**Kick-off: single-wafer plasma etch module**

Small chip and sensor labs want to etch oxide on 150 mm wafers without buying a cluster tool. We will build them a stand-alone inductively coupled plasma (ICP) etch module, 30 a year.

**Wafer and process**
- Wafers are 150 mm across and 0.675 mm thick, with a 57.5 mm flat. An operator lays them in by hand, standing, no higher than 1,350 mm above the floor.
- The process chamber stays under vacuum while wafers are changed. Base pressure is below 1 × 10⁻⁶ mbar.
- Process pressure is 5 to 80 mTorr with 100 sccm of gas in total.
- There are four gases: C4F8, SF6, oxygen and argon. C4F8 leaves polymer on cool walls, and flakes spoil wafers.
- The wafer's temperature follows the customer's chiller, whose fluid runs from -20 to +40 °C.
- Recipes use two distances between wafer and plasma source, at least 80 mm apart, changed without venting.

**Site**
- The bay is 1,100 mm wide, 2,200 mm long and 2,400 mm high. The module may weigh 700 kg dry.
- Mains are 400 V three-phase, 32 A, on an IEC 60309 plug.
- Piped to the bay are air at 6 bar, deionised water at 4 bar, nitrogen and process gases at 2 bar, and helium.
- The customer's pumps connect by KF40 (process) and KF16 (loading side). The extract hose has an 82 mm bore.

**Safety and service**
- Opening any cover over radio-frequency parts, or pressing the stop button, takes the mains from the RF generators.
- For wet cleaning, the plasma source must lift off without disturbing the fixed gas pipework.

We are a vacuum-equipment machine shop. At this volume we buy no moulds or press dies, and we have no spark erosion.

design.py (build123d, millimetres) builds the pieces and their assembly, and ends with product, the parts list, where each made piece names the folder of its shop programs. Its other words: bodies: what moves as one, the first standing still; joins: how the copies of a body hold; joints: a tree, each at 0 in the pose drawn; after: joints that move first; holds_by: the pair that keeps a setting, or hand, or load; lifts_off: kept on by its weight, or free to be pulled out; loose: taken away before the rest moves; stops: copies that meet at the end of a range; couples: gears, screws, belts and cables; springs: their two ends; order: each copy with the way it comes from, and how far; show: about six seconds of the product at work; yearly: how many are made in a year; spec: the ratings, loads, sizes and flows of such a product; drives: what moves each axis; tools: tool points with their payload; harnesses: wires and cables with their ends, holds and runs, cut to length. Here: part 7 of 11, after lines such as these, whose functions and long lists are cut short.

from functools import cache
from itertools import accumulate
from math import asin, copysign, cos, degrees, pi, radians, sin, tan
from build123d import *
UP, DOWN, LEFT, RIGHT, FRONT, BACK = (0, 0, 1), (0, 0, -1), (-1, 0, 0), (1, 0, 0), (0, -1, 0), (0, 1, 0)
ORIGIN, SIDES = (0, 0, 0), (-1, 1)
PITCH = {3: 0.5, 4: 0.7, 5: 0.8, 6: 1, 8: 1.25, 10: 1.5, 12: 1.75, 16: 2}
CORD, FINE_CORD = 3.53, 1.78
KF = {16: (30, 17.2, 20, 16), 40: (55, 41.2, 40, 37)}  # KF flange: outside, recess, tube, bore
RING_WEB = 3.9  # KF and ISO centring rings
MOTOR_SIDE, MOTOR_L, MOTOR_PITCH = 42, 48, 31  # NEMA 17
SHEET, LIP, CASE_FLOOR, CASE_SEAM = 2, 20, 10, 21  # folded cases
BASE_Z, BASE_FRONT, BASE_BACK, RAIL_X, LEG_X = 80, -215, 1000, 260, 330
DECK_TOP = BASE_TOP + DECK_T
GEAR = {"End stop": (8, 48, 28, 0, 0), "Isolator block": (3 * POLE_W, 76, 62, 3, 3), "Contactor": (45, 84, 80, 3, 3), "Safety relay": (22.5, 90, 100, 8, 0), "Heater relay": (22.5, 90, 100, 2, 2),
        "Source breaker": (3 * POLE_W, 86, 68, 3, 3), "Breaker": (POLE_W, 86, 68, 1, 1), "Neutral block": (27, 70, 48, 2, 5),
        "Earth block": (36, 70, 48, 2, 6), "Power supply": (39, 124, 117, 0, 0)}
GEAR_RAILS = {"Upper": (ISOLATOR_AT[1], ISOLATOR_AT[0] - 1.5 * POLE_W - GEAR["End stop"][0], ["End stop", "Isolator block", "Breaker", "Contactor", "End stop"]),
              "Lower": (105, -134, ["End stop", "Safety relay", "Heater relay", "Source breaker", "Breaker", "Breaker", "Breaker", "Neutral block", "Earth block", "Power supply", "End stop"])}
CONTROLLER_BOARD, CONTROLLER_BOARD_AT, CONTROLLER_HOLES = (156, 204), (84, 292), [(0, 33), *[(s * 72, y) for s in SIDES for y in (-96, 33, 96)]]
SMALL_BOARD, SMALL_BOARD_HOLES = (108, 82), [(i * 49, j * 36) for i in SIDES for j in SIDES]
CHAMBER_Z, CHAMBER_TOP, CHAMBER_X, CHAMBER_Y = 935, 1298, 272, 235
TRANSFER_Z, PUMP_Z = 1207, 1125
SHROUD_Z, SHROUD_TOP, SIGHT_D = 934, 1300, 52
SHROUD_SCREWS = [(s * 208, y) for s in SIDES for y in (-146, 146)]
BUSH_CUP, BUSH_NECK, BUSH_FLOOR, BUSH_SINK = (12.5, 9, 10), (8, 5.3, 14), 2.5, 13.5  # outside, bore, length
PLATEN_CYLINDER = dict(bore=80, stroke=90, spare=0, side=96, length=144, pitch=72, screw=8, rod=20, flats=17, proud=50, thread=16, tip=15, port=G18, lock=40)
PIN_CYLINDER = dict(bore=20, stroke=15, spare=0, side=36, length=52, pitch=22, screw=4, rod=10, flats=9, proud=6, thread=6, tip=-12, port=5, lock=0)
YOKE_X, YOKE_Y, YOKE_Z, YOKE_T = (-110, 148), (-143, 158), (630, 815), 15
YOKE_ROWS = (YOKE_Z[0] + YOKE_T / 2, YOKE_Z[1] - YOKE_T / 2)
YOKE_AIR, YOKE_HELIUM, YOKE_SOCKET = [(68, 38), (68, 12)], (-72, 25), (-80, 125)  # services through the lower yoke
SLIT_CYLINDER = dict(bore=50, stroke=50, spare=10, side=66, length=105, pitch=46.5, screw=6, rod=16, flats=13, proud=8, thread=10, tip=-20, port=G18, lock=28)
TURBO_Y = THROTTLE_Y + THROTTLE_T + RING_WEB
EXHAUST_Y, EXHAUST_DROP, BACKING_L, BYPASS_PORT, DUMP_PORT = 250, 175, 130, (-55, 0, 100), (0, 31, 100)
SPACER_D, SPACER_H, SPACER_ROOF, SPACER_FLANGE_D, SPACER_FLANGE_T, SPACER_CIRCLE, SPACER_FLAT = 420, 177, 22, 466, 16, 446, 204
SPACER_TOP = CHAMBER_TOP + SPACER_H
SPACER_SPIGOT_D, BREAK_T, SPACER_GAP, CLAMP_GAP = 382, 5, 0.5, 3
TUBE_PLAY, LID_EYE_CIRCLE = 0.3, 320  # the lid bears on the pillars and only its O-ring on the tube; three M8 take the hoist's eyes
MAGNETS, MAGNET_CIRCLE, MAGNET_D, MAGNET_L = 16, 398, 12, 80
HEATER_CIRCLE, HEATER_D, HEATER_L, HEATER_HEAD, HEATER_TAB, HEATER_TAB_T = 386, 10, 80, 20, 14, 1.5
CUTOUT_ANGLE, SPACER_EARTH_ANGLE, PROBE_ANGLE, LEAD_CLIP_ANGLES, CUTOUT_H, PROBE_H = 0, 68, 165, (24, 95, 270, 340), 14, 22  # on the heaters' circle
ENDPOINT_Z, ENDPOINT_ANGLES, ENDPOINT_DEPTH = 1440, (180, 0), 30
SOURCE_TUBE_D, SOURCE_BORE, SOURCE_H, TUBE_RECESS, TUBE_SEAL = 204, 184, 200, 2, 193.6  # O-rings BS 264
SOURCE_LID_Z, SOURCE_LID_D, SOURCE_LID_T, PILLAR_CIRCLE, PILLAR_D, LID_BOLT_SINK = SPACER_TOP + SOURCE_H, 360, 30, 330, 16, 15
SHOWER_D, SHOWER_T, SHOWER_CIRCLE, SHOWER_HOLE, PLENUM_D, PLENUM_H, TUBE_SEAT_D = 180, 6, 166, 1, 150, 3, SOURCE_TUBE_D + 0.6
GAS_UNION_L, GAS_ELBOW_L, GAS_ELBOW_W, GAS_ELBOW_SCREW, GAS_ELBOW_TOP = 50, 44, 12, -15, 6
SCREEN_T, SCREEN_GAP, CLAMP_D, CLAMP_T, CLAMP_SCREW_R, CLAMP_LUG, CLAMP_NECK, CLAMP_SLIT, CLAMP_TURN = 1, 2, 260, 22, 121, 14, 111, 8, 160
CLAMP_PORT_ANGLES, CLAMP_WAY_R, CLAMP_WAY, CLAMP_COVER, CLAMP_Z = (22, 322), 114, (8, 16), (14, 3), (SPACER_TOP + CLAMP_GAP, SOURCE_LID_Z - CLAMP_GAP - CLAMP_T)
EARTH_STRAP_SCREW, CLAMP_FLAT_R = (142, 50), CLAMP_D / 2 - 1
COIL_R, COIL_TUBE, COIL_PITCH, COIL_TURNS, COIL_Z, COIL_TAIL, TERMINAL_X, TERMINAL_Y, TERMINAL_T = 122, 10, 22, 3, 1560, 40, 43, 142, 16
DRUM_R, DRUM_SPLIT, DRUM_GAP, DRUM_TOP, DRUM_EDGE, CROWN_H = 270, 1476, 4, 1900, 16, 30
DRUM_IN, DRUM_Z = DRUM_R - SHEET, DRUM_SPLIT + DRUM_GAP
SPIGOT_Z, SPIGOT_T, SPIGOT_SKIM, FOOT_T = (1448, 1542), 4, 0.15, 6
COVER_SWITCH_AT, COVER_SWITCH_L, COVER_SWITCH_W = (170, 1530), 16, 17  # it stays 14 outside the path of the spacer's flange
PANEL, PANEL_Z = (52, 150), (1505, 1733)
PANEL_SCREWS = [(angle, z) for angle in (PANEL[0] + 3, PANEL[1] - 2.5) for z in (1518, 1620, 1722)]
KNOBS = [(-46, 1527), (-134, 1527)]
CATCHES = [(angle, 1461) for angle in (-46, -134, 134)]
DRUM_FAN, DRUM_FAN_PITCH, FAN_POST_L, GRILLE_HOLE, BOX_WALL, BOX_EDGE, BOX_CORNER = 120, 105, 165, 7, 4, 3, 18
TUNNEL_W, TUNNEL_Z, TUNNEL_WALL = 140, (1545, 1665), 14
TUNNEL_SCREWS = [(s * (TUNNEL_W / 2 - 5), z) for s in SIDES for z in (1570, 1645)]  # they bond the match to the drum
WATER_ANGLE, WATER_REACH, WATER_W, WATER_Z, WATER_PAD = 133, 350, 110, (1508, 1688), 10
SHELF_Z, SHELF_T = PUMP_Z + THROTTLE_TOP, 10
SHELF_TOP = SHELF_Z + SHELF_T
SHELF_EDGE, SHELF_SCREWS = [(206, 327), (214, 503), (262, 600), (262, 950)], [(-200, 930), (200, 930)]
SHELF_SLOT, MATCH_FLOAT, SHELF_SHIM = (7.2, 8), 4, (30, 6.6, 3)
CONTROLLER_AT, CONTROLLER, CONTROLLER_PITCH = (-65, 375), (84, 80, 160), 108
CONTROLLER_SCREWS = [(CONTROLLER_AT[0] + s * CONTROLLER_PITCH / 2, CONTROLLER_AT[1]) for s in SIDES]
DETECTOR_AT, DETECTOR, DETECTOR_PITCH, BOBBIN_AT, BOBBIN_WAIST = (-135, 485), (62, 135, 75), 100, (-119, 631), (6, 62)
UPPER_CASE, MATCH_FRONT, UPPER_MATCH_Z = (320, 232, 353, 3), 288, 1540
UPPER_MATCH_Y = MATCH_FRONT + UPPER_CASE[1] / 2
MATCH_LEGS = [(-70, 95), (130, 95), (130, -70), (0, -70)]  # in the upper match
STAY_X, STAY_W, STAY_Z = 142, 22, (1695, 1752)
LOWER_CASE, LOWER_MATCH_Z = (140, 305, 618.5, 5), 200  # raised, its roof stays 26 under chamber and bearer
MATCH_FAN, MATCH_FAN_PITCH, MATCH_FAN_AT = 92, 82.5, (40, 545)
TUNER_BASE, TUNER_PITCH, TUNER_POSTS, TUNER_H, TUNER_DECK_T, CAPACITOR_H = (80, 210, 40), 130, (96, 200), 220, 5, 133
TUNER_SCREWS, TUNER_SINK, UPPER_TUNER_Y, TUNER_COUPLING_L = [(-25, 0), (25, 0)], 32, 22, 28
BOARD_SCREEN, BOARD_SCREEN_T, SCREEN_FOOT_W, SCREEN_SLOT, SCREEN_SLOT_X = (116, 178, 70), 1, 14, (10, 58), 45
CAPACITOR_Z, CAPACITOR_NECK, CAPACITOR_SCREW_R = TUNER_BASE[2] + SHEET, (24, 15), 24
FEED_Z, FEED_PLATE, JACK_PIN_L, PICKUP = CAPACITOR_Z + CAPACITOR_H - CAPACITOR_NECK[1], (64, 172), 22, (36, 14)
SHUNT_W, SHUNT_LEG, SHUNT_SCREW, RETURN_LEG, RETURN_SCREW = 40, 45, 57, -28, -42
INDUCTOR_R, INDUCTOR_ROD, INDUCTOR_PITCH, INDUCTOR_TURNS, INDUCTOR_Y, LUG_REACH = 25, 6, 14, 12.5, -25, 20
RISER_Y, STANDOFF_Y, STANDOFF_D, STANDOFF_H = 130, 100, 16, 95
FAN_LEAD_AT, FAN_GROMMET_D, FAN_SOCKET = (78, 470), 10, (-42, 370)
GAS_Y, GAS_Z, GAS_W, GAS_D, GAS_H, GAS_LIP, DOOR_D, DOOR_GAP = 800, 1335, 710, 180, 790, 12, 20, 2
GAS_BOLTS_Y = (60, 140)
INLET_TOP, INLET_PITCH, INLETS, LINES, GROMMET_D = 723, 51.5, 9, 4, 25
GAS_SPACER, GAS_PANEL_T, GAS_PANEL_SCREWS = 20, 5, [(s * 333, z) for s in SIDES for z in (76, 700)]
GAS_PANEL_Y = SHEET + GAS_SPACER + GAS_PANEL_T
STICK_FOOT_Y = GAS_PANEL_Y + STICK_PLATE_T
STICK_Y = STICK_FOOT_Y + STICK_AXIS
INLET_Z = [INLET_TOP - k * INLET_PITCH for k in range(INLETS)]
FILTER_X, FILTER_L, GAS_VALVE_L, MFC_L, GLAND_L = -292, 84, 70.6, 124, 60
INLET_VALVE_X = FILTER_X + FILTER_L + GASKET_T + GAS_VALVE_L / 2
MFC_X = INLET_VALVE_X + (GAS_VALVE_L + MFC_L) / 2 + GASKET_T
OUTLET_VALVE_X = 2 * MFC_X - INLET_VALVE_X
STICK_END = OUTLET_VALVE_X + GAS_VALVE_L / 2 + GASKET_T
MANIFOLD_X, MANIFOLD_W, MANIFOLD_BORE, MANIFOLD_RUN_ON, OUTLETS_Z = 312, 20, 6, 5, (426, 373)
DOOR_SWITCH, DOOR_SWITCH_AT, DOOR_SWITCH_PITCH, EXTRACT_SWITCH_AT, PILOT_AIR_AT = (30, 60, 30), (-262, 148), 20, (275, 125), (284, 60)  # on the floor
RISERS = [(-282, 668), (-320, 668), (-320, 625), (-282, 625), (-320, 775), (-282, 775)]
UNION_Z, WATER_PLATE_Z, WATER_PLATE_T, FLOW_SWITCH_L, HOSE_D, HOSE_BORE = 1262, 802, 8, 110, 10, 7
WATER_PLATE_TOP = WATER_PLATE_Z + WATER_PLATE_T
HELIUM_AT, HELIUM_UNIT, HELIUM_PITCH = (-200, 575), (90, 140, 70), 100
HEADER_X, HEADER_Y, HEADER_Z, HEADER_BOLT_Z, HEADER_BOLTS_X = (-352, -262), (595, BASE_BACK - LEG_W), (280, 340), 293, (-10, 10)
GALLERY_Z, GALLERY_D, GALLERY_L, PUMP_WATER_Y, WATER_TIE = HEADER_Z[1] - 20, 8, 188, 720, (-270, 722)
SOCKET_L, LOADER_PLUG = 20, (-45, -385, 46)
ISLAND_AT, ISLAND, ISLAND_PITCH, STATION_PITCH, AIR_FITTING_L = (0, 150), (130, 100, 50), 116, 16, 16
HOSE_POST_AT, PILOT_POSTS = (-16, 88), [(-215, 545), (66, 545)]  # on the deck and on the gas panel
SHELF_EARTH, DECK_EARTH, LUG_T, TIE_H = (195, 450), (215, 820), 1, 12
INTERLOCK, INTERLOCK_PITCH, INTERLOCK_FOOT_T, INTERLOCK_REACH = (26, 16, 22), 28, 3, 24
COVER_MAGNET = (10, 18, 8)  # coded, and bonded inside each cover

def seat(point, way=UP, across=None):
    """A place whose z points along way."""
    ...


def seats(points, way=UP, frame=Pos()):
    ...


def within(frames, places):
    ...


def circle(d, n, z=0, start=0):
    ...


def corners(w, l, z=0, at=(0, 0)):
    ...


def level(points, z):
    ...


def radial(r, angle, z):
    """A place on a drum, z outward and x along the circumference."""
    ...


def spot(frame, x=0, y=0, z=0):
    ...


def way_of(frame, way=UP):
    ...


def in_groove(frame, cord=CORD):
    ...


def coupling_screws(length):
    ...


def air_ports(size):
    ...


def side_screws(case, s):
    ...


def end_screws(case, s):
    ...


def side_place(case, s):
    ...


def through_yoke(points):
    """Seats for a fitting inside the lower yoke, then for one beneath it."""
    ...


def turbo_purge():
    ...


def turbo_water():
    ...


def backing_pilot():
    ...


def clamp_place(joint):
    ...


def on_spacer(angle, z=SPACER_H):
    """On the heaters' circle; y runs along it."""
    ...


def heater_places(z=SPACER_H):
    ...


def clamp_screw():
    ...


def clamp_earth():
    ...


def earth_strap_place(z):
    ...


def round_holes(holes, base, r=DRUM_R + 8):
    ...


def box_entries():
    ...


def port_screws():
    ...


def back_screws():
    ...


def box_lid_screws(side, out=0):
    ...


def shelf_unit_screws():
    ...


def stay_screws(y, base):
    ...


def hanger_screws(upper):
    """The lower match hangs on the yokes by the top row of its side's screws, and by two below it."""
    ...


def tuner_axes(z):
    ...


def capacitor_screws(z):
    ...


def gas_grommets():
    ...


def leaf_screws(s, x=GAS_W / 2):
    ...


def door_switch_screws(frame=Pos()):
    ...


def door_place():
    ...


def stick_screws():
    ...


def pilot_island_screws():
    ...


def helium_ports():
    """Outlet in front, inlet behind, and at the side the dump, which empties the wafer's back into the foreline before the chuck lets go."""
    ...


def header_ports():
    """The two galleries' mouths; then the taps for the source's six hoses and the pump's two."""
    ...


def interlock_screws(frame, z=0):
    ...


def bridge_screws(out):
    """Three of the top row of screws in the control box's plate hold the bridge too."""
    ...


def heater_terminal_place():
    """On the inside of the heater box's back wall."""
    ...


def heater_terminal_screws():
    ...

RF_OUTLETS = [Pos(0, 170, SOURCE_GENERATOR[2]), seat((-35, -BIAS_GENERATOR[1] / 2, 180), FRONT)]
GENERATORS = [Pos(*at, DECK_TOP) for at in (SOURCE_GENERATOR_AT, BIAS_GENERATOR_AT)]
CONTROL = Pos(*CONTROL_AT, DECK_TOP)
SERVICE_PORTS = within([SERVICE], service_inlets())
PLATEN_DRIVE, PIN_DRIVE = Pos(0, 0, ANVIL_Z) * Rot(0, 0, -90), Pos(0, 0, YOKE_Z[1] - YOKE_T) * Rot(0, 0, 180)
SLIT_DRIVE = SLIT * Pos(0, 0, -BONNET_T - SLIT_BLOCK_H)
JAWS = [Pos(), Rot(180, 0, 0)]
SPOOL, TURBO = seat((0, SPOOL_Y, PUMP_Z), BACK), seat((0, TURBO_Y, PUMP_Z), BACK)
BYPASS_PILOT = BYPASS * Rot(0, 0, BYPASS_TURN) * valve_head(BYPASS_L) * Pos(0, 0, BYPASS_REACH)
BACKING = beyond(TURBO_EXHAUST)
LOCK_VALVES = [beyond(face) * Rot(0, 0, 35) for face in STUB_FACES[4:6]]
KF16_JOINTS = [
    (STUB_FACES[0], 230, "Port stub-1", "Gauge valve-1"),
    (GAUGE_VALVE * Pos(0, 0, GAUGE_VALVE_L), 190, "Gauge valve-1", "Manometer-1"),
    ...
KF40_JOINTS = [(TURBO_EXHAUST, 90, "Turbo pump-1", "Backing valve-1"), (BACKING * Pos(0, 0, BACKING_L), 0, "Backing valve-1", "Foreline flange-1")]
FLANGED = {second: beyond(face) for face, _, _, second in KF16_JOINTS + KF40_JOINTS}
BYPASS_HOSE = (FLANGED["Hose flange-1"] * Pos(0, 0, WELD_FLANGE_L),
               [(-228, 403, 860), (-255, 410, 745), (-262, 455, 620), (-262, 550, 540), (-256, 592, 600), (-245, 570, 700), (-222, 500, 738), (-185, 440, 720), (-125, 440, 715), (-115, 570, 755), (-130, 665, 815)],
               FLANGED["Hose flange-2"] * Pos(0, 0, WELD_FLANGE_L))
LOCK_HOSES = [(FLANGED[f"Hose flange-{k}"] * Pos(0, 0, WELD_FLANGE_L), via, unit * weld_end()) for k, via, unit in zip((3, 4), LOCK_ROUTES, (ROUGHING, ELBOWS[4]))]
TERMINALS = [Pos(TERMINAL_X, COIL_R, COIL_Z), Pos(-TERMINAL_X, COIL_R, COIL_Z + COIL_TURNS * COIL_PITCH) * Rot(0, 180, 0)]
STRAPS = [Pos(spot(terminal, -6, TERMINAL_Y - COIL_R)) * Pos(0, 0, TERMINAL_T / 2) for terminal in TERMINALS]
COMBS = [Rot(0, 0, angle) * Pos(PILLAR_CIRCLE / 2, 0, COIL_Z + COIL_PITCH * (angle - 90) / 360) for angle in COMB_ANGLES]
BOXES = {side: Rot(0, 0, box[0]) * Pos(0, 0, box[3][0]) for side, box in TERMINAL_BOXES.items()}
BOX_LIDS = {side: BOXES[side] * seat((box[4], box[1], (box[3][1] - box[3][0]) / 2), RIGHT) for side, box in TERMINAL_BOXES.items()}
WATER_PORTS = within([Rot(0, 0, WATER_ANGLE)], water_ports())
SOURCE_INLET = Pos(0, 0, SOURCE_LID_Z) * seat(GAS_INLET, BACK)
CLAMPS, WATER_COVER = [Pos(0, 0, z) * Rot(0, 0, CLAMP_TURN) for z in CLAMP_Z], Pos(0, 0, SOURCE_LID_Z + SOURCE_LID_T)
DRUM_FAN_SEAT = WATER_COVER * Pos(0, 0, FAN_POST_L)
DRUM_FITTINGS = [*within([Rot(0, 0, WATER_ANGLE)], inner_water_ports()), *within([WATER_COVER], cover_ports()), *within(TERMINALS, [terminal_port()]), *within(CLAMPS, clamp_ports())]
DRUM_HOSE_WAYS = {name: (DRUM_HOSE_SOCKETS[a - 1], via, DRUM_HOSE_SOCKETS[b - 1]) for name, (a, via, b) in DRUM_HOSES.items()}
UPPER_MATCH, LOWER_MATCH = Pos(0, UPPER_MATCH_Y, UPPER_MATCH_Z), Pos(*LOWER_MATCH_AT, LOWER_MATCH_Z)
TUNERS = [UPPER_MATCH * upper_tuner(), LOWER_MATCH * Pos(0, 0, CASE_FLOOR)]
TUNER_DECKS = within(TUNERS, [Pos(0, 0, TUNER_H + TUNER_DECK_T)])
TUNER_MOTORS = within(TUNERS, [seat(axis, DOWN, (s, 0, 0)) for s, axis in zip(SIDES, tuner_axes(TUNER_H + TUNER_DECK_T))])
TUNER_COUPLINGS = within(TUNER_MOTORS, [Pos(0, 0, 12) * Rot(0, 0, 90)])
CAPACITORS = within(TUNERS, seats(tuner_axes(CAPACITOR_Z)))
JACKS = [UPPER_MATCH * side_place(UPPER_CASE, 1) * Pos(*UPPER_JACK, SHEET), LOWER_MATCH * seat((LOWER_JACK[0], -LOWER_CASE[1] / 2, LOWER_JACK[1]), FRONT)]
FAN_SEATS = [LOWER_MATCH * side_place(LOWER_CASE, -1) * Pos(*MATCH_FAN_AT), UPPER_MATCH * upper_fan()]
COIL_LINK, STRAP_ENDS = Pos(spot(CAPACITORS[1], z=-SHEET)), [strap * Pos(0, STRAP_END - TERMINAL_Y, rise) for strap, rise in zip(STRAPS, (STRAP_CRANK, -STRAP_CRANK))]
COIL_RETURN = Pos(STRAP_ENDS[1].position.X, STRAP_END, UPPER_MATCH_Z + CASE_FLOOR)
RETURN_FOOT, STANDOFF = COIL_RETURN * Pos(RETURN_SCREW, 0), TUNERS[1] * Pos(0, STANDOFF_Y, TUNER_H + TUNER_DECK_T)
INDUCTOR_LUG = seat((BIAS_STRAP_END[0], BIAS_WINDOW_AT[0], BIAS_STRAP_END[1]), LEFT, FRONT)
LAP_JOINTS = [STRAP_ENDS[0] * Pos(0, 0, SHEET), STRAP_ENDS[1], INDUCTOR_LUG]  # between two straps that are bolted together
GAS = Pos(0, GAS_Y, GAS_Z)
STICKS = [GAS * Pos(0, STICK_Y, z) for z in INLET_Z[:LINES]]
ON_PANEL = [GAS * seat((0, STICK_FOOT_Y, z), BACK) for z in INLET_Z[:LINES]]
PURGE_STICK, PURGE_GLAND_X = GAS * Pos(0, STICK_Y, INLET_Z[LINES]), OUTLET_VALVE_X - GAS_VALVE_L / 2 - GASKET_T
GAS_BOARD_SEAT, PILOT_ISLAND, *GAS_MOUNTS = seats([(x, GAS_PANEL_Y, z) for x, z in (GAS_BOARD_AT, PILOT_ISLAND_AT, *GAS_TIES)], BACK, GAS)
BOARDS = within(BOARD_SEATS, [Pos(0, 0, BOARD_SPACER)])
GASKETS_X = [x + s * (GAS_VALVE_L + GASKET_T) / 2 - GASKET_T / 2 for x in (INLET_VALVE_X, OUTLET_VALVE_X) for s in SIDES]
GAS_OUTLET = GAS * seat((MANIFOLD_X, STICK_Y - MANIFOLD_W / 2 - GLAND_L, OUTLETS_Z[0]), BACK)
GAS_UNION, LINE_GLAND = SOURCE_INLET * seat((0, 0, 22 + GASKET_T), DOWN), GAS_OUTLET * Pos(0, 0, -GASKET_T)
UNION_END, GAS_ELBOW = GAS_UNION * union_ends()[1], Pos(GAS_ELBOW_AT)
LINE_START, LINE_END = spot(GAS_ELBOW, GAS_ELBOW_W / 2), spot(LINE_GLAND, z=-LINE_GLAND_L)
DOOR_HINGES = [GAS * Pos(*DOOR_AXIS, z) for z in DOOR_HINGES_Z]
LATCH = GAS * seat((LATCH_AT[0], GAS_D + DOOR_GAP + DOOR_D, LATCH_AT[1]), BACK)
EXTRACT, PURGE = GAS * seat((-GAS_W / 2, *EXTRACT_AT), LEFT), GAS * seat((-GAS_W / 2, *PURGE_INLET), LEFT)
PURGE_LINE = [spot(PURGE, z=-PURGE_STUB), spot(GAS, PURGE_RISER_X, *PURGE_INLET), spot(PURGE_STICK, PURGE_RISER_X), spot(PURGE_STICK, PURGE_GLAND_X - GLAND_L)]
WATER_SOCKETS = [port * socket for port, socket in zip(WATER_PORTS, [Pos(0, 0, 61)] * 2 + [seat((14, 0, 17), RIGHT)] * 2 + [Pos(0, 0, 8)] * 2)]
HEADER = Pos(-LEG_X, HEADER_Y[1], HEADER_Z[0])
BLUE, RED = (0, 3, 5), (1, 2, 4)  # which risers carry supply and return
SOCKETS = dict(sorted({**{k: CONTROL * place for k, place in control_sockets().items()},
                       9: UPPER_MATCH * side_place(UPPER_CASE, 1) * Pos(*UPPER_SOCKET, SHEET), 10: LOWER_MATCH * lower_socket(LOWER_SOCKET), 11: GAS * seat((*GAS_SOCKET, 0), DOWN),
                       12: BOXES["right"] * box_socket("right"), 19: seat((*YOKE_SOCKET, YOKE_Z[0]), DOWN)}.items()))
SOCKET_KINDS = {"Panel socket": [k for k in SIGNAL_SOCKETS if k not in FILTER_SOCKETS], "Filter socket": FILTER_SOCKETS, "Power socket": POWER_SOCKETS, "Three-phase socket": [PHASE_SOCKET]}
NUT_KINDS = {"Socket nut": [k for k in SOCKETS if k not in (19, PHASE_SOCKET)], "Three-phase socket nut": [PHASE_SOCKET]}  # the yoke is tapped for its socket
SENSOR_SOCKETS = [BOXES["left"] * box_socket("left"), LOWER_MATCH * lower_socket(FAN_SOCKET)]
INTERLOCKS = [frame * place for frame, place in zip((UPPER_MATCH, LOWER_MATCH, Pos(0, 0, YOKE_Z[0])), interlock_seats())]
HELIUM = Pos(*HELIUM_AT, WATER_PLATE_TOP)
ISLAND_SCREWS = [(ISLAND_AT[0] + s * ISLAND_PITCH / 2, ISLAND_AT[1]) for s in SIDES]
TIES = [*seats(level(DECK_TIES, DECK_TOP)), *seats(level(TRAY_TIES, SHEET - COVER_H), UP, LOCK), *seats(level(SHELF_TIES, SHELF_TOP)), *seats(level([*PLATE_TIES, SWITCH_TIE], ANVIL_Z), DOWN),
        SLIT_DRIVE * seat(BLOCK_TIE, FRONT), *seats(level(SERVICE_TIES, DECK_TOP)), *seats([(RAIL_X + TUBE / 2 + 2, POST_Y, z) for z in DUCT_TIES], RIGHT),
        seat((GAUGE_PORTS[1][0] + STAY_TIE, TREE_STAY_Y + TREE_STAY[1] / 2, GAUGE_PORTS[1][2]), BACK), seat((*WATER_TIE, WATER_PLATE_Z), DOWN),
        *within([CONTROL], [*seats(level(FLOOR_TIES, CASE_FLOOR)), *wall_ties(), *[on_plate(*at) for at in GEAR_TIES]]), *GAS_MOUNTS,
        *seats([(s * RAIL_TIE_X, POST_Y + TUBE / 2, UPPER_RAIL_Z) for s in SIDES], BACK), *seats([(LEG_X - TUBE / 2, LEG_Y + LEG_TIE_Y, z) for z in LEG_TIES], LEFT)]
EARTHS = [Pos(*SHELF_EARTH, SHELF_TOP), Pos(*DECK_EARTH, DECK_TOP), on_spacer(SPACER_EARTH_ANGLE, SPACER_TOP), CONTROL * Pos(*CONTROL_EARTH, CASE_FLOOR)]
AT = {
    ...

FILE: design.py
    "Switch elbow": [FLANGED["Switch elbow-1"], FLANGED["Switch elbow-2"]],
    "Relief valve": [FLANGED["Relief valve-1"]],
    "Vacuum switch": [FLANGED["Vacuum switch-1"]],
    "Lock valve": LOCK_VALVES,
    "Hose flange": [FLANGED[f"Hose flange-{k}"] for k in range(1, 5)],
    "Bypass hose": [Pos(BYPASS_HOSE[0].position)],
    "Roughing hose": [Pos(LOCK_HOSES[0][0].position)],
    "Vent hose": [Pos(LOCK_HOSES[1][0].position)],
    "KF16 ring": [face * Pos(0, 0, RING_WEB / 2) for face, *_ in KF16_JOINTS],
    "KF16 clamp": within(map(clamp_place, KF16_JOINTS), JAWS[1:]),
    "KF16 clamp jaw": within(map(clamp_place, KF16_JOINTS), JAWS[:1]),
    "KF40 ring": [face * Pos(0, 0, RING_WEB / 2) for face, *_ in KF40_JOINTS],
    "KF40 clamp": within(map(clamp_place, KF40_JOINTS), JAWS[1:]),
    "KF40 clamp jaw": within(map(clamp_place, KF40_JOINTS), JAWS[:1]),
    # Source
    "Source spacer": [Pos(0, 0, CHAMBER_TOP)],
    "Thermal break": [Pos(0, 0, CHAMBER_TOP)],
    "Spacer bolt": seats(circle(SPACER_CIRCLE, 8, CHAMBER_TOP + SPACER_FLANGE_T, 22.5)),

    "Magnet": seats(circle(MAGNET_CIRCLE, MAGNETS, CHAMBER_TOP + BREAK_T + 1, 180 / MAGNETS)),
    "Cartridge heater": heater_places(SPACER_TOP),
    "Heater screw": within(heater_places(SPACER_TOP), [Pos(0, HEATER_TAB, HEATER_TAB_T)]),
    "Heater cutout": [on_spacer(CUTOUT_ANGLE, SPACER_TOP)],
    "Spacer probe": [on_spacer(PROBE_ANGLE, SPACER_TOP)],
    "Lead clip": [on_spacer(angle, SPACER_TOP) for angle in LEAD_CLIP_ANGLES],
    "Tube seal": [in_groove(Pos(0, 0, SPACER_TOP - TUBE_RECESS)), in_groove(seat((0, 0, SOURCE_LID_Z + TUBE_RECESS - TUBE_PLAY), DOWN))],
    "Source tube": [Pos(0, 0, SPACER_TOP - TUBE_RECESS)],
    "Screen": CLAMPS[:1],
    "Cooling clamp": CLAMPS,
    "Clamp cover": within(CLAMPS, [Pos(0, 0, CLAMP_T - CLAMP_COVER[1])]),
    "Clamp bush": within(CLAMPS, [clamp_screw()]),
    "Cooling clamp screw": within(CLAMPS, [clamp_screw() * Pos(0, 0, BUSH_FLOOR)]),
    "Earth strap": [earth_strap_place(SPACER_TOP)],
    "Earth strap screw": [earth_strap_place(SPACER_TOP) * Pos(*EARTH_STRAP_SCREW, SHEET)],
    "Clamp earth screw": [CLAMPS[0] * clamp_earth() * Pos(0, 0, SHEET)],
    "Source pillar": seats(circle(PILLAR_CIRCLE, 6, SPACER_TOP, 30)),
    "Coil": [Pos(0, 0, COIL_Z) * Rot(0, 0, 90)],
    "Coil terminal": TERMINALS,
    "Coil comb": COMBS,
    "Comb screw": within(COMBS, [seat((PILLAR_D / 2 + 6, 0, COIL_PITCH), RIGHT)]),
    "Coil strap": [STRAPS[0], STRAPS[1] * Pos(0, 0, SHEET) * Rot(0, 180, 0)],
    "Strap screw": within(STRAPS, [Pos(0, 0, SHEET)]),
    "Source lid": [Pos(0, 0, SOURCE_LID_Z)],
    "Water cover": [WATER_COVER],
    "Source lid bolt": seats(circle(PILLAR_CIRCLE, 6, SOURCE_LID_Z + SOURCE_LID_T - LID_BOLT_SINK, 30)),
    "Shower plate": [Pos(0, 0, SOURCE_LID_Z + TUBE_RECESS - SHOWER_T)],
    "Shower screw": seats(circle(SHOWER_CIRCLE, 6, SOURCE_LID_Z + TUBE_RECESS - SHOWER_T, 30), DOWN),
    "Gas inlet": [SOURCE_INLET],
    "Inlet seal": [in_groove(SOURCE_INLET * seat(ORIGIN, DOWN), FINE_CORD)],
    # Drum
    "Drum band": [Pos(0, 0, SHROUD_TOP)],
    "Drum foot": [Pos(0, 0, SHROUD_TOP)],
    "Drum spigot": [Pos(0, 0, SPIGOT_Z[0])],
    "Cover switch": within(round_holes([COVER_SWITCH_AT], 0, DRUM_IN - SPIGOT_T - 0.1), [Rot(180, 0, 0)]),
    "Band grommet": round_holes(box_entries(), 0, DRUM_R),
    "Foot screw": seats(level(SHROUD_SCREWS, SHROUD_TOP + FOOT_T)),
    "Drum shell": [Pos(0, 0, DRUM_Z)],
    "Drum crown": [Pos(0, 0, DRUM_TOP - CROWN_H)],
    "Drum fan": [DRUM_FAN_SEAT],
    "Drum fan screw": seats(corners(DRUM_FAN_PITCH, DRUM_FAN_PITCH, 25), UP, DRUM_FAN_SEAT),
    "Fan post": seats(corners(DRUM_FAN_PITCH, DRUM_FAN_PITCH), UP, WATER_COVER),
    "Star knob": round_holes(KNOBS, 0, DRUM_R),
    "Catch plate": [Rot(0, 0, angle) * Pos(0, 0, z) for angle, z in CATCHES],
    "Catch screw": round_holes(CATCHES, 0, DRUM_R + 1),
    "Port cover": [Rot(0, 0, angle) * Pos(0, 0, ENDPOINT_Z) for angle in ENDPOINT_ANGLES],
    "Port screw": round_holes(port_screws(), 0, DRUM_R + 3),
    "Fibre port": [radial(DRUM_R + 3, angle, ENDPOINT_Z) for angle in ENDPOINT_ANGLES],
    "Sensor box": [BOXES["left"]],
    "Heater box": [BOXES["right"]],
    "Heater terminal": [BOXES["right"] * heater_terminal_place()],
    "Heater terminal screw": within([BOXES["right"]], heater_terminal_screws()),
    "Sensor socket": SENSOR_SOCKETS,
    "Sensor nut": [place * seat((0, 0, -t), DOWN) for place, t in zip(SENSOR_SOCKETS, (BOX_WALL, SHEET))],
    "Sensor box lid": [BOX_LIDS["left"]],
    "Heater box lid": [BOX_LIDS["right"]],
    "Box lid screw": [BOXES[side] * place for side in BOXES for place in box_lid_screws(side, SHEET)],
    "Back panel": [Pos(0, 0, PANEL_Z[0])],
    "Panel screw": round_holes(PANEL_SCREWS, 0, DRUM_R + SHEET),
    "RF tunnel": [Pos(0, 0, TUNNEL_Z[0])],
    "Water block": [Rot(0, 0, WATER_ANGLE) * Pos(0, 0, WATER_Z[0])],
    "Back screw": [place * Rot(180, 0, 0) for place in round_holes(back_screws(), 0, DRUM_IN)],
    "Drum fitting": DRUM_FITTINGS,
    "Lid inlet hose": [Pos(DRUM_HOSE_WAYS["Lid inlet"][0].position)],
    "Lid outlet hose": [Pos(DRUM_HOSE_WAYS["Lid outlet"][0].position)],
    "Coil outlet hose": [Pos(DRUM_HOSE_WAYS["Coil outlet"][0].position)],
    "Coil inlet hose": [Pos(DRUM_HOSE_WAYS["Coil inlet"][0].position)],
    "Clamp outlet hose": [Pos(DRUM_HOSE_WAYS["Clamp outlet"][0].position)],
    "Clamp inlet hose": [Pos(DRUM_HOSE_WAYS["Clamp inlet"][0].position)],
    "Clamp link hose": [Pos(DRUM_HOSE_WAYS["Clamp link"][0].position)],
    # Shelf and matching units
    "Shelf": [Pos(0, 0, SHELF_Z)],
    "Shelf shim": seats(level(SHELF_SCREWS, SHELF_Z - SHELF_SHIM[2])),
    "Shelf screw": seats(level(SHELF_SCREWS, SHELF_TOP)),
    "Shelf unit screw": seats(level(shelf_unit_screws(), SHELF_Z), DOWN),
    "Valve controller": [Pos(*CONTROLLER_AT, SHELF_TOP)],
    "Controller screw": seats(level(CONTROLLER_SCREWS, SHELF_TOP + 5)),
    "Endpoint detector": [Pos(*DETECTOR_AT, SHELF_TOP)],
    "Fibre bobbin": [Pos(*BOBBIN_AT, SHELF_TOP)],
    "Match leg": seats([(x, UPPER_MATCH_Y + y, SHELF_TOP) for x, y in MATCH_LEGS]),
    "Match leg screw": seats(level(MATCH_LEGS, CASE_FLOOR), UP, UPPER_MATCH),
    "Upper match floor": [UPPER_MATCH],
    "Upper match hood": [UPPER_MATCH],
    "Upper match back": [UPPER_MATCH],
    "Upper match lid": [UPPER_MATCH * side_place(UPPER_CASE, -1)],
    "Upper match side": [UPPER_MATCH * side_place(UPPER_CASE, 1)],
    "Upper hood screw": within([UPPER_MATCH], end_screws(UPPER_CASE, -1) + end_screws(UPPER_CASE, 1)),
    "Upper side screw": within([UPPER_MATCH], side_screws(UPPER_CASE, -1) + side_screws(UPPER_CASE, 1)),
    "Match stay": [Pos(s * STAY_X, MATCH_FRONT, sum(STAY_Z) / 2) * Rot(0, 90 - 90 * s, 0) for s in SIDES],
    "Stay screw": seats(stay_screws(MATCH_FRONT + SHEET, 0), BACK),
    "Tunnel screw": seats([(x, MATCH_FRONT + SHEET, z) for x, z in TUNNEL_SCREWS], BACK),
    "Source jack": [JACKS[0], GENERATORS[0] * RF_OUTLETS[0]],
    "Bias jack": [JACKS[1], GENERATORS[1] * RF_OUTLETS[1]],
    "Source plug": [JACKS[0], GENERATORS[0] * RF_OUTLETS[0]],
    "Bias plug": [JACKS[1], GENERATORS[1] * RF_OUTLETS[1]],
    "RF pickup": within(JACKS, [seat((0, 0, -SHEET), DOWN)]),
    "Lower match floor": [LOWER_MATCH],
    "Lower match hood": [LOWER_MATCH],
    "Lower match back": [LOWER_MATCH],
    "Lower match lid": [LOWER_MATCH * side_place(LOWER_CASE, -1)],
    "Lower match side": [LOWER_MATCH * side_place(LOWER_CASE, 1)],
    "Lower hood screw": within([LOWER_MATCH], end_screws(LOWER_CASE, -1) + end_screws(LOWER_CASE, 1)),
    "Lower lid screw": within([LOWER_MATCH], side_screws(LOWER_CASE, -1)),
    "Lower side screw": [place for place in within([LOWER_MATCH], side_screws(LOWER_CASE, 1)) if place.position.Z < YOKE_Z[1] - YOKE_T],
    "Match hanger screw": seats([(YOKE_X[0] - SHEET * (1 + row), y, z) for row, z in enumerate(YOKE_ROWS) for y in hanger_screws(row)], LEFT),
    "Match fan": within(FAN_SEATS, [Pos(0, 0, SHEET)]),
    "Fan guard": within(FAN_SEATS, [seat(ORIGIN, DOWN)]),
    "Fan grommet": [LOWER_MATCH * side_place(LOWER_CASE, -1) * seat((*FAN_LEAD_AT, 0), DOWN)],
    "Match fan screw": within(FAN_SEATS, seats(corners(MATCH_FAN_PITCH, MATCH_FAN_PITCH, -4), DOWN)),
    "Tuner base": TUNERS,
    "Tuner base screw": within(TUNERS, seats(level(TUNER_SCREWS, TUNER_BASE[2] - TUNER_SINK))),
    "Capacitor": CAPACITORS,
    "Capacitor shaft": within(CAPACITORS, [Pos(0, 0, CAPACITOR_H - 30)]),
    "Source feed": TUNERS[:1],
    "Bias feed": TUNERS[1:],
    "Feed screw": within(CAPACITORS, capacitor_screws(FEED_Z + SHEET - CAPACITOR_Z)),
    "Shunt strap": within(TUNERS, [Pos(0, -TUNER_PITCH / 2)]),
    "Shunt screw": within(TUNERS, [Pos(SHUNT_SCREW, -TUNER_PITCH / 2, SHEET)]),
    "Coil link": [COIL_LINK],
    "Coil return": [COIL_RETURN],
    "Return screw": [RETURN_FOOT * Pos(0, 0, SHEET)],
    "Bias riser": TUNERS[1:],
    "Standoff": [STANDOFF],
    "Standoff screw": [STANDOFF * Pos(0, 0, STANDOFF_H + SHEET), STANDOFF * seat((0, 0, -TUNER_DECK_T), DOWN)],
    "Bias inductor": [STANDOFF * Pos(0, INDUCTOR_Y - STANDOFF_Y, STANDOFF_H + SHEET + INDUCTOR_ROD / 2) * Rot(0, 0, 180)],
    "Inductor lug": [INDUCTOR_LUG],
    "Lap screw": within(LAP_JOINTS, [Pos(0, 0, SHEET)]),
    "Lap nut": within(LAP_JOINTS, [seat((0, 0, -SHEET), DOWN)]),
    "Match board": BOARDS[1:3],
    "Capacitor screw": within(TUNERS, seats(tuner_axes(TUNER_SINK), DOWN)),
    "Tuner post": within(TUNERS, seats(corners(*TUNER_POSTS))),
    "Tuner deck": within(TUNERS, [Pos(0, 0, TUNER_H)]),
    "Tuner deck screw": within(TUNERS, seats(corners(*TUNER_POSTS, TUNER_H + TUNER_DECK_T + BOARD_SCREEN_T))),
    "Board screen": within(TUNER_DECKS, [seat((0, 0, BOARD_SCREEN[2] + BOARD_SCREEN_T), DOWN)]),
    "Tuner motor": TUNER_MOTORS,
    "Tuner motor shaft": TUNER_MOTORS,
    "Tuner motor screw": within(TUNER_MOTORS, seats(corners(MOTOR_PITCH, MOTOR_PITCH, TUNER_DECK_T))),
    "Tuner coupling": TUNER_COUPLINGS,
    "Tuner coupling screw": within(TUNER_COUPLINGS, coupling_screws(TUNER_COUPLING_L)),
    # Gas box
    "Gas box": [GAS],
    "Gas box floor": [GAS],
    "Gas box roof": [GAS * Pos(0, 0, GAS_H - SHEET)],
    "Gas box bolt": seats([(s * LEG_X, y, SHEET) for s in SIDES for y in GAS_BOLTS_Y], UP, GAS),
    "Gas grommet": within([GAS], gas_grommets()),
    "Extract spigot": [EXTRACT],
    "Extract nut": [EXTRACT * seat((0, 0, -SHEET), DOWN)],
    "Purge inlet": [PURGE],
    "Purge inlet nut": [PURGE * seat((0, 0, -SHEET), DOWN)],
    "Gas panel": [GAS * seat((0, GAS_PANEL_Y, 0), FRONT)],
    "Panel spacer": seats([(x, SHEET, z) for x, z in GAS_PANEL_SCREWS], BACK, GAS),
    "Spacer screw": seats([(x, 0, z) for x, z in GAS_PANEL_SCREWS], FRONT, GAS),
    "Gas panel screw": seats([(x, GAS_PANEL_Y, z) for x, z in GAS_PANEL_SCREWS], BACK, GAS),
    "Gas filter": within(STICKS, [seat((FILTER_X, 0, 0), RIGHT)]),
    "Gas valve": [*[row * Pos(x, 0) for x in (INLET_VALVE_X, OUTLET_VALVE_X) for row in ON_PANEL], GAS * seat((OUTLET_VALVE_X, STICK_FOOT_Y, INLET_Z[LINES]), BACK)],
    "Flow controller": within(ON_PANEL, [Pos(MFC_X, 0)]),
    "Stick screw": seats([(x, STICK_FOOT_Y, z) for x, z in stick_screws()], BACK, GAS),
    "Gasket": [*[stick * seat((x, 0, 0), RIGHT) for x in GASKETS_X for stick in STICKS], GAS_UNION, LINE_GLAND, *seats([(x, 0, 0) for x in GASKETS_X[2:]], RIGHT, PURGE_STICK), UNION_END],
    "Weld gland": [*within(STICKS, [seat((STICK_END, 0, 0), RIGHT)]), GAS_OUTLET, PURGE_STICK * seat((STICK_END, 0, 0), RIGHT), PURGE_STICK * seat((PURGE_GLAND_X, 0, 0), LEFT)],
    "Gas link": within([*STICKS, PURGE_STICK], [seat((STICK_END + GLAND_L, 0, 0), RIGHT)]),
    "Gas manifold": [GAS * Pos(MANIFOLD_X, STICK_Y, OUTLETS_Z[0])],
    "Manifold plug": [GAS * Pos(MANIFOLD_X, STICK_Y, INLET_TOP + 9)],
    "Gas line": [Pos(LINE_START)],
    "Line gland": [LINE_GLAND],
    "Gas union": [GAS_UNION],
    "Gas elbow": [GAS_ELBOW],
    "Gas elbow screw": [GAS_ELBOW * Pos(GAS_ELBOW_SCREW, 0, GAS_ELBOW_TOP)],
    "Purge line": [Pos(PURGE_LINE[0])],
    "Gas board": BOARDS[3:],
    "Pilot island": [PILOT_ISLAND],
    "Pilot island screw": seats([(x, GAS_PANEL_Y + 12, z) for x, z in pilot_island_screws()], BACK, GAS),
    "Door switch": [GAS * Pos(*DOOR_SWITCH_AT, SHEET)],
    "Door switch screw": door_switch_screws(GAS * Pos(DOOR_SWITCH_AT)),
    "Extract switch": [GAS * Pos(*EXTRACT_SWITCH_AT, SHEET)],
    "Gas floor nut": [GAS * seat((*EXTRACT_SWITCH_AT, 0), DOWN), GAS * Pos(*PILOT_AIR_AT, SHEET)],
    "Seal cap": [*within(STICKS, [seat((FILTER_X, 0, 0), RIGHT)]), PURGE * seat((0, 0, 30), DOWN)],
    "Gas door": [GAS * door_place()],
    "Box leaf": DOOR_HINGES,
    "Door leaf": DOOR_HINGES,
    "Box leaf screw": within([GAS], leaf_screws(-1, GAS_W / 2 + 4)),
    "Door leaf screw": within([GAS], leaf_screws(1, GAS_W / 2 + 4)),
    "Latch body": [LATCH],
    "Latch wing": [LATCH],
    "Latch nut": [LATCH * seat((0, 0, -SHEET), DOWN)],
    "Latch cam": [LATCH * Pos(0, 0, -DOOR_D - DOOR_GAP - SHEET)],
    "Cam screw": [LATCH * seat((0, 0, -DOOR_D - DOOR_GAP - SHEET - 3), DOWN)],
    # Water and helium
    "Water plate": [Pos(0, 0, WATER_PLATE_Z)],
    "Helium controller": [HELIUM],
    "Helium screw": seats([(HELIUM_AT[0], HELIUM_AT[1] + s * HELIUM_PITCH / 2, WATER_PLATE_Z) for s in SIDES], DOWN),
    "Water header": [HEADER],
    "Header bolt": seats([(x - LEG_X, BASE_BACK, HEADER_BOLT_Z) for x in HEADER_BOLTS_X], BACK),
    "Flow switch": seats(level(RISERS, WATER_PLATE_Z)),
    "Flow switch nut": seats(level(RISERS, WATER_PLATE_TOP)),
    "Hose union": seats(level(RISERS, UNION_Z)),
    "Quick coupling": [*WATER_PORTS[:2], *seats([(x, HEADER_Y[0], GALLERY_Z) for x, _ in RISERS[:2]], FRONT)],
    "Elbow fitting": WATER_PORTS[2:4],
    "Fitting": [*WATER_PORTS[4:], *seats(level(RISERS, HEADER_Z[1]))],
    "Pump water fitting": [*within([HEADER], header_ports()[1][-2:]), *within([TURBO], turbo_water())],
    "Lid supply hose": [Pos(WATER_SOCKETS[0].position)],
    "Lid return hose": [Pos(WATER_SOCKETS[1].position)],
    "Coil return hose": [Pos(WATER_SOCKETS[2].position)],
    "Coil supply hose": [Pos(WATER_SOCKETS[3].position)],
    "Clamp return hose": [Pos(WATER_SOCKETS[4].position)],
    "Clamp supply hose": [Pos(WATER_SOCKETS[5].position)],
    "Supply riser": [Pos(*RISERS[k], WATER_PLATE_Z + 20) for k in BLUE],
    "Return riser": [Pos(*RISERS[k], WATER_PLATE_Z + 20) for k in RED],
    "Supply drop": [Pos(*RISERS[k], HEADER_Z[1] + 8) for k in BLUE],
    "Return drop": [Pos(*RISERS[k], HEADER_Z[1] + 8) for k in RED],
    # Wiring
    **{kind: [SOCKETS[k] for k in numbers] for kind, numbers in SOCKET_KINDS.items()},
    **{kind: [SOCKETS[k] * seat((0, 0, -BOX_WALL if k == 12 else -SHEET), DOWN) for k in numbers] for kind, numbers in NUT_KINDS.items()},
    "Interlock switch": INTERLOCKS,
    "Cover magnet": [*within(INTERLOCKS, [seat((INTERLOCK_REACH, 0, INTERLOCK[2] - COVER_MAGNET[1] / 2), LEFT)]),
                     radial(DRUM_IN - 0.05, COVER_SWITCH_AT[0], SPIGOT_Z[1] + 2 + COVER_MAGNET[1] / 2) * Rot(180, 0, 0)],
    "Interlock screw": [place for switch in INTERLOCKS for place in interlock_screws(switch, INTERLOCK_FOOT_T)],
    "Tie mount": TIES,
    "Cable bridge": [CONTROL],
    "Bridge screw": seats(bridge_screws(SHEET), RIGHT, CONTROL),
    "Hose post": [Pos(*HOSE_POST_AT, DECK_TOP)],
    "Pilot post": seats([(x, GAS_PANEL_Y, z) for x, z in PILOT_POSTS], BACK, GAS),
    "Valve island": [Pos(*ISLAND_AT, DECK_TOP)],
    "Island screw": seats(level(ISLAND_SCREWS, DECK_TOP + 12)),
    "Throttle fitting": [*within([PLATEN_DRIVE], air_ports(PLATEN_CYLINDER)), SLIT_DRIVE * air_ports(SLIT_CYLINDER)[0]],
    "Small throttle fitting": within(through_yoke(YOKE_AIR)[2:], [Rot(0, 0, -90)]),
    "Air fitting": [SERVICE_PORTS[0] * Pos(0, 0, 48), BYPASS_PILOT, BACKING * backing_pilot(), TURBO * turbo_purge()],
    "Small air fitting": [*within([PIN_DRIVE], air_ports(PIN_CYLINDER)), *through_yoke(YOKE_AIR)[:2]],
    "Helium fitting": [*within([HELIUM], helium_ports()[:2]), *through_yoke([YOKE_HELIUM]), HELIUM * helium_ports()[2], BACKING * seat(DUMP_PORT, BACK)],
    "Loader plug": [Pos(LOADER_PLUG)],
    "Earth screw": within(EARTHS, [Pos(0, 0, LUG_T)]),
}
# Pieces that serve in several places, with their uses in AT
SHARED = {
    "Button screw M3x8": ["Blade screw", "Heater terminal screw", "Box lid screw", "Board screw", "Arm motor screw", "Tuner motor screw", "Clamp earth screw"],
    "Button screw M4x10": ["Control hood screw", "Control lid screw", "Control plate screw", "Yoke cover screw", "Yoke front screw", "Cover screw", "Upper hood screw", "Upper side screw", "Lower hood screw", "Lower lid screw", "Lower side screw", "Stick screw",
                           "Mains inlet screw", "Lacing screw", "Door switch screw", "Heater screw", "Port screw", "Panel screw", "Box leaf screw", "Door leaf screw", "Bridge screw", "Tunnel screw", "Interlock screw"],

    "Button screw M5x10": ["Spacer screw", "Earth screw", "Gear rail screw", "Feed screw", "Shunt screw", "Return screw", "Standoff screw", "Lap screw", "Duct screw", "Service screw", "Cam screw",
                           "Earth strap screw", "Bias strap screw", "Strap screw", "Stay screw"],
    "Button screw M6x10": ["Deck screw", "Catch screw", "Gas box bolt", "Unit screw"],
    "Cap screw M4x12": ["Window screw", "Chuck supply screw", "Motor plate screw", "Back screw", "Cup screw", "Hinge screw"],
    "Cap screw M5x16": ["Stub screw", "Island screw", "Pilot island screw", "Tuner base screw", "Tuner deck screw", "Gas panel screw"],
    "Cap screw M6x20": ["Stem screw", "Foot screw", "Capacitor screw", "Shelf screw", "Match hanger screw", "Helium screw"],
    "Cap screw M6x70": ["Actuator screw", "Saddle screw"],
    "Cap screw M6x30": ["Handle screw", "Lower flange screw", "Bonnet screw", "Controller screw"],
    "Slit cylinder screw": ["Slit cylinder screw", "Header bolt"],
    "Electrode bush": ["Electrode bush", "Clamp bush"],
    "Stud M10x35": ["Guide stud", "Slit rod stud"],
    "Castor pad": ["Castor pad", "Anchor pad"],
    "Cap screw M5x35": ["Electrode screw", "Batten screw", "Cooling clamp screw", "Gas elbow screw"],
    "Sunk screw M4x20": ["Lock top screw", "Beam screw"],
    "Button screw M4x30": ["Drum fan screw", "Match fan screw"],
    "Cap screw M8x30": ["Spacer bolt", "Source lid bolt", "Yoke screw", "Match leg screw"],
    "Dowel 6x18": ["Slit dowel", "Rail dowel"],
    "Hex bolt M10x35": ["Flange bolt", "Guide screw"],
    "Spacer M4x90": ["Motor spacer", "Pilot post"],
    "Spacer M5x220": ["Tuner post", "Hose post"],
    "Grommet": ["Band grommet", "Gas grommet"],
    "Nut M5": ["Gear rail nut", "Lap nut"],
    "Panel nut": ["Isolator nut", "Stop nut", "Reset nut", "Three-phase socket nut"],
    "Port seal": ["Stub seal"],
    "Window seal": ["Window seal", "Feedthrough seal"],
    "Hose fitting 10": ["Drum fitting", "Fitting"],
    "Hose fitting 6": ["Pump water fitting", "Air fitting", "Helium fitting"],
    "Set screw M4x6": ["Arm coupling screw", "Tuner coupling screw", "Pulley screw", "Comb screw"],
    "Sunk screw M8x25": ["Shelf unit screw"],
    "Thin nut M16": ["Service nut", "Elbow nut", "Purge inlet nut", "Latch nut", "Socket nut", "Sensor nut", "Gas floor nut", "Flow switch nut"],
    "Vented cap screw": ["Rail screw", "Carriage screw", "Belt clamp screw"],
    "Vented screw M5x20": ["Upper flange screw", "Gate screw", "Tensioner screw"],
    "Vented sunk screw": ["Spider screw", "Shower screw"],
}


def placed(name, piece):
    return [place * piece for use in SHARED.get(name, [name]) for place in AT[use]]


# ---- Words for product
def uses(*names):
    """A name in AT stands for all its places."""
    return [use for name in names for use in ([f"{name}-{k + 1}" for k in range(len(AT[name]))] if name in AT else [name])]


SHARED_COPY = {use: f"{part}-{k + 1}" for part, names in SHARED.items() for k, use in enumerate(uses(*names))}


def copy_of(use):
    return SHARED_COPY.get(use, use)


def copies(*names):
    return [copy_of(use) for use in uses(*names)]


def some(name, first, last):
    return [f"{name}-{k}" for k in range(first, last + 1)]


def place_of(use):
    name, _, k = use.rpartition("-")
    return AT[name][int(k) - 1]


def first(*names):
    return {"put": copies(*names)}


def put(way, travel, *names):
    return {"put": copies(*names), "from": way, "travel": travel}


def fit(travel, *names, way=UP):
    """Steps that bring each copy in along its own axis; like copies with one direction share a step."""
    steps = {}
    for use in uses(*names):
        steps.setdefault((use.rpartition("-")[0], tuple(round(v, 6) + 0 for v in way_of(place_of(use), way))), []).append(use)
    return [put(along, travel, *group) for (_, along), group in steps.items()]


def singly(travel, *names):
    return [step for use in uses(*names) for step in fit(travel, use)]


def led(path, *names):
    return {"put": copies(*names), "path": path}


def laid(how, *names):
    return {"put": copies(*names), "in_place": how}


def aside(name, way, travel, *steps):
    """Built on the bench, then put in as one; without a travel, way is a path."""
    return [{"group": name, "steps": list(steps)}, put(way, travel, "@" + name) if travel else led(way, "@" + name)]


def join(how, host, *names):
    return [[copy, host, how] for copy in copies(*names)]


def pairs(how, these, those):
    return [[a, b, how] for a, b in zip(copies(*these), copies(*those))]


def made(folder, material, finish, **more):
    return {"folder": folder, "material": material, "finish": finish, **more}


def standard(name, finish="stainless steel"):
    return {"bought": name, "finish": finish}


def bought(name, material, finish, grams, threads=(), **more):
    return {"bought": name, "material": material, "finish": finish, "grams": grams, **({"threads": list(threads)} if threads else {}), **more}


def vented(kind, m, length):
    return bought(f"vented {kind} M{m}x{length}, A4, for vacuum", STAINLESS, INOX, round(0.0062 * m * m * (length + 2 * m), 1), male(m, PITCH[m], 0, -length))


def o_ring(d, cord=CORD, rubber="FKM"):
    return {"bought": f"ORING {d - cord:.1f}x{cord}", "material": "rubber " + rubber, "finish": "black rubber"}


def loop_seal(w, l, r):
    length = 2 * (w + l) - (8 - 2 * pi) * r
    return bought(f"FKM O-ring seal {length / pi - CORD:.0f} x {CORD}", "rubber FKM", "black rubber", round(length * 0.018))


def hose(name, colour, grams):
    return bought(name, "rubber PU", colour + " plastic", grams)


def threads(places, d, pitch, z0, z1, male=False):
    return [{"male": male, "d": d, "pitch": pitch, "from": spot(place, z=z0), "to": spot(place, z=z1)} for place in places]


def male(d, pitch, z0, z1):
    return threads([Pos()], d, pitch, z0, z1, True)


def female(d, pitch, z0, z1):
    return threads([Pos()], d, pitch, z0, z1)


ALU, ALU_SHEET, STEEL, STEEL_SHEET, STAINLESS = "aluminium 6061-T6", "aluminium 5052-H32", "mild steel S235", "steel DC01", "stainless steel 316L"
BRIGHT, INOX, BLACK, HARD_ANODISED = "aluminium", "stainless steel", "black plastic", "#8f9190 anodised aluminium"
CONTROL_GREY, GEAR_GREY, BOARD_GREEN = "#7d8378 paint", "#d4d4d0 plastic", "#1d6b3c plastic"
FRAME_GREY, DRUM_GREY, CREAM, BOX_GREY, GOLD = "#c6c5c2 paint", "#aeaca9 paint", "#dedac9 paint", "#bfbbab paint", "#b09c62 anodised aluminium"


def rod_thread(size, pitch):
    return threads([Pos()], size["thread"], pitch, size["proud"], size["proud"] + size["tip"], size["tip"] > 0)


MOTOR_THREADS = threads(seats(corners(MOTOR_PITCH, MOTOR_PITCH)), 3, 0.5, 0, -5)
CAPACITOR_THREADS = female(6, 1, 0, 12) + threads(capacitor_screws(FEED_Z - CAPACITOR_Z), 5, 0.8, 0, -10)


def flange_bolt_steps(k):
    """The spool's bolts come down beside its tube, the pump's along its case."""
    steps = []
    for copy in some("Flange bolt", k, k + 11):
        x, y, z = spot(place_of(copy))
        away = [(0.15 * x, 0, 0.15 * (z - PUMP_Z)), (0, 400, 0)] if y > TURBO_Y else [(copysign(165, x) - x, 0, 0), (0, 0, 400)]
        if y > TURBO_Y and x > 120:  # round the pump's controller
            away.insert(1, (0, 0, copysign(20, z - PUMP_Z)))
        steps.append(led([(0, 36 * way_of(place_of(copy))[1], 0), *away], copy))
    return steps


def clamp_parts(size, k):
    """The far jaw, and the near one with the wing nut."""
    return [f"KF{size} clamp-{k}", f"KF{size} clamp jaw-{k}"]


def jaw_steps(size, k):
    far, near = clamp_parts(size, k)
    return [*fit(KF[size][0] / 2 + 8, far, way=BACK), put(way_of(place_of(near), BACK), KF[size][0] / 2 + 8, near)]


def kf_steps(size, joints, *numbers):
    """Ring, part, then the clamp's jaws round both flanges."""
    return [step for k in numbers for step in (put(way_of(joints[k - 1][0]), 20, f"KF{size} ring-{k}"), put(way_of(joints[k - 1][0]), 30, joints[k - 1][3]), *jaw_steps(size, k))]


def tuner_copies(k, *names):
    """The copies that belong to the upper (0) or lower (1) tuner."""
    return [copy for name in names for copy in some(name, k * len(AT[name]) // 2 + 1, (k + 1) * len(AT[name]) // 2)]


def board_fixings(k, *names):
    """The spacers or screws of one of the boards."""
    last = len(CONTROLLER_HOLES) + k * len(SMALL_BOARD_HOLES)
    return [copy for name in names for copy in some(name, last - len(SMALL_BOARD_HOLES) + 1 if k else 1, last)]


def board_steps(k, board):
    return fit(30, *board_fixings(k, "Board spacer"), board, *board_fixings(k, "Board screw"))


def tuner_steps(k, feed, output):
    def its(*names):
        return tuner_copies(k, *names)
    sideways = way_of(TUNERS[k], (-150, 0, 0))
    return [*aside(f"capacitors {k + 1}", UP, 20, first(*its("Tuner base")), put(UP, 50, *its("Shunt strap"), output),
                   put(UP, 20, *its("Capacitor", "Capacitor shaft")), *fit(60, *its("Capacitor screw"))),
            *fit(60, *its("Tuner base screw", "Shunt screw")), led([(0, 0, 45), sideways], feed), *fit(40, *its("Feed screw", "Tuner post")), put(UP, 30, *its("Tuner coupling")),
            *aside(f"tuner motors {k + 1}", [(0, 0, 25), sideways], None, first(*its("Tuner deck")), *board_steps(k + 1, f"Match board-{k + 1}"),
                   put(UP, 40, *its("Tuner motor", "Tuner motor shaft")), *fit(30, *its("Tuner motor screw"))),
            *singly(20, *its("Tuner coupling screw")), put(UP, 80, *its("Board screen")), *fit(30, *its("Tuner deck screw"))]


def fan_steps(k):
    return [put(way_of(FAN_SEATS[k - 1]), 20, f"Match fan-{k}"), *fit(30, f"Fan guard-{k}", *some("Match fan screw", 4 * k - 3, 4 * k))]


def interlock_copies(k):
    return [f"Interlock switch-{k}", *some("Interlock screw", 2 * k - 1, 2 * k)]


def gear_copies(rail):
    """From the back forward, as they are slid on."""
    on_it = [copy for copy in copies(*GEAR) if abs(place_of(copy).position.Z - DECK_TOP - GEAR_RAILS[rail][0]) < 1]
    return sorted(on_it, key=lambda copy: -place_of(copy).position.Y)


def socket_of(k, kinds=SOCKET_KINDS):
    return next(f"{kind}-{numbers.index(k) + 1}" for kind, numbers in kinds.items() if k in numbers)


def nut_of(k):
    return socket_of(k, NUT_KINDS)
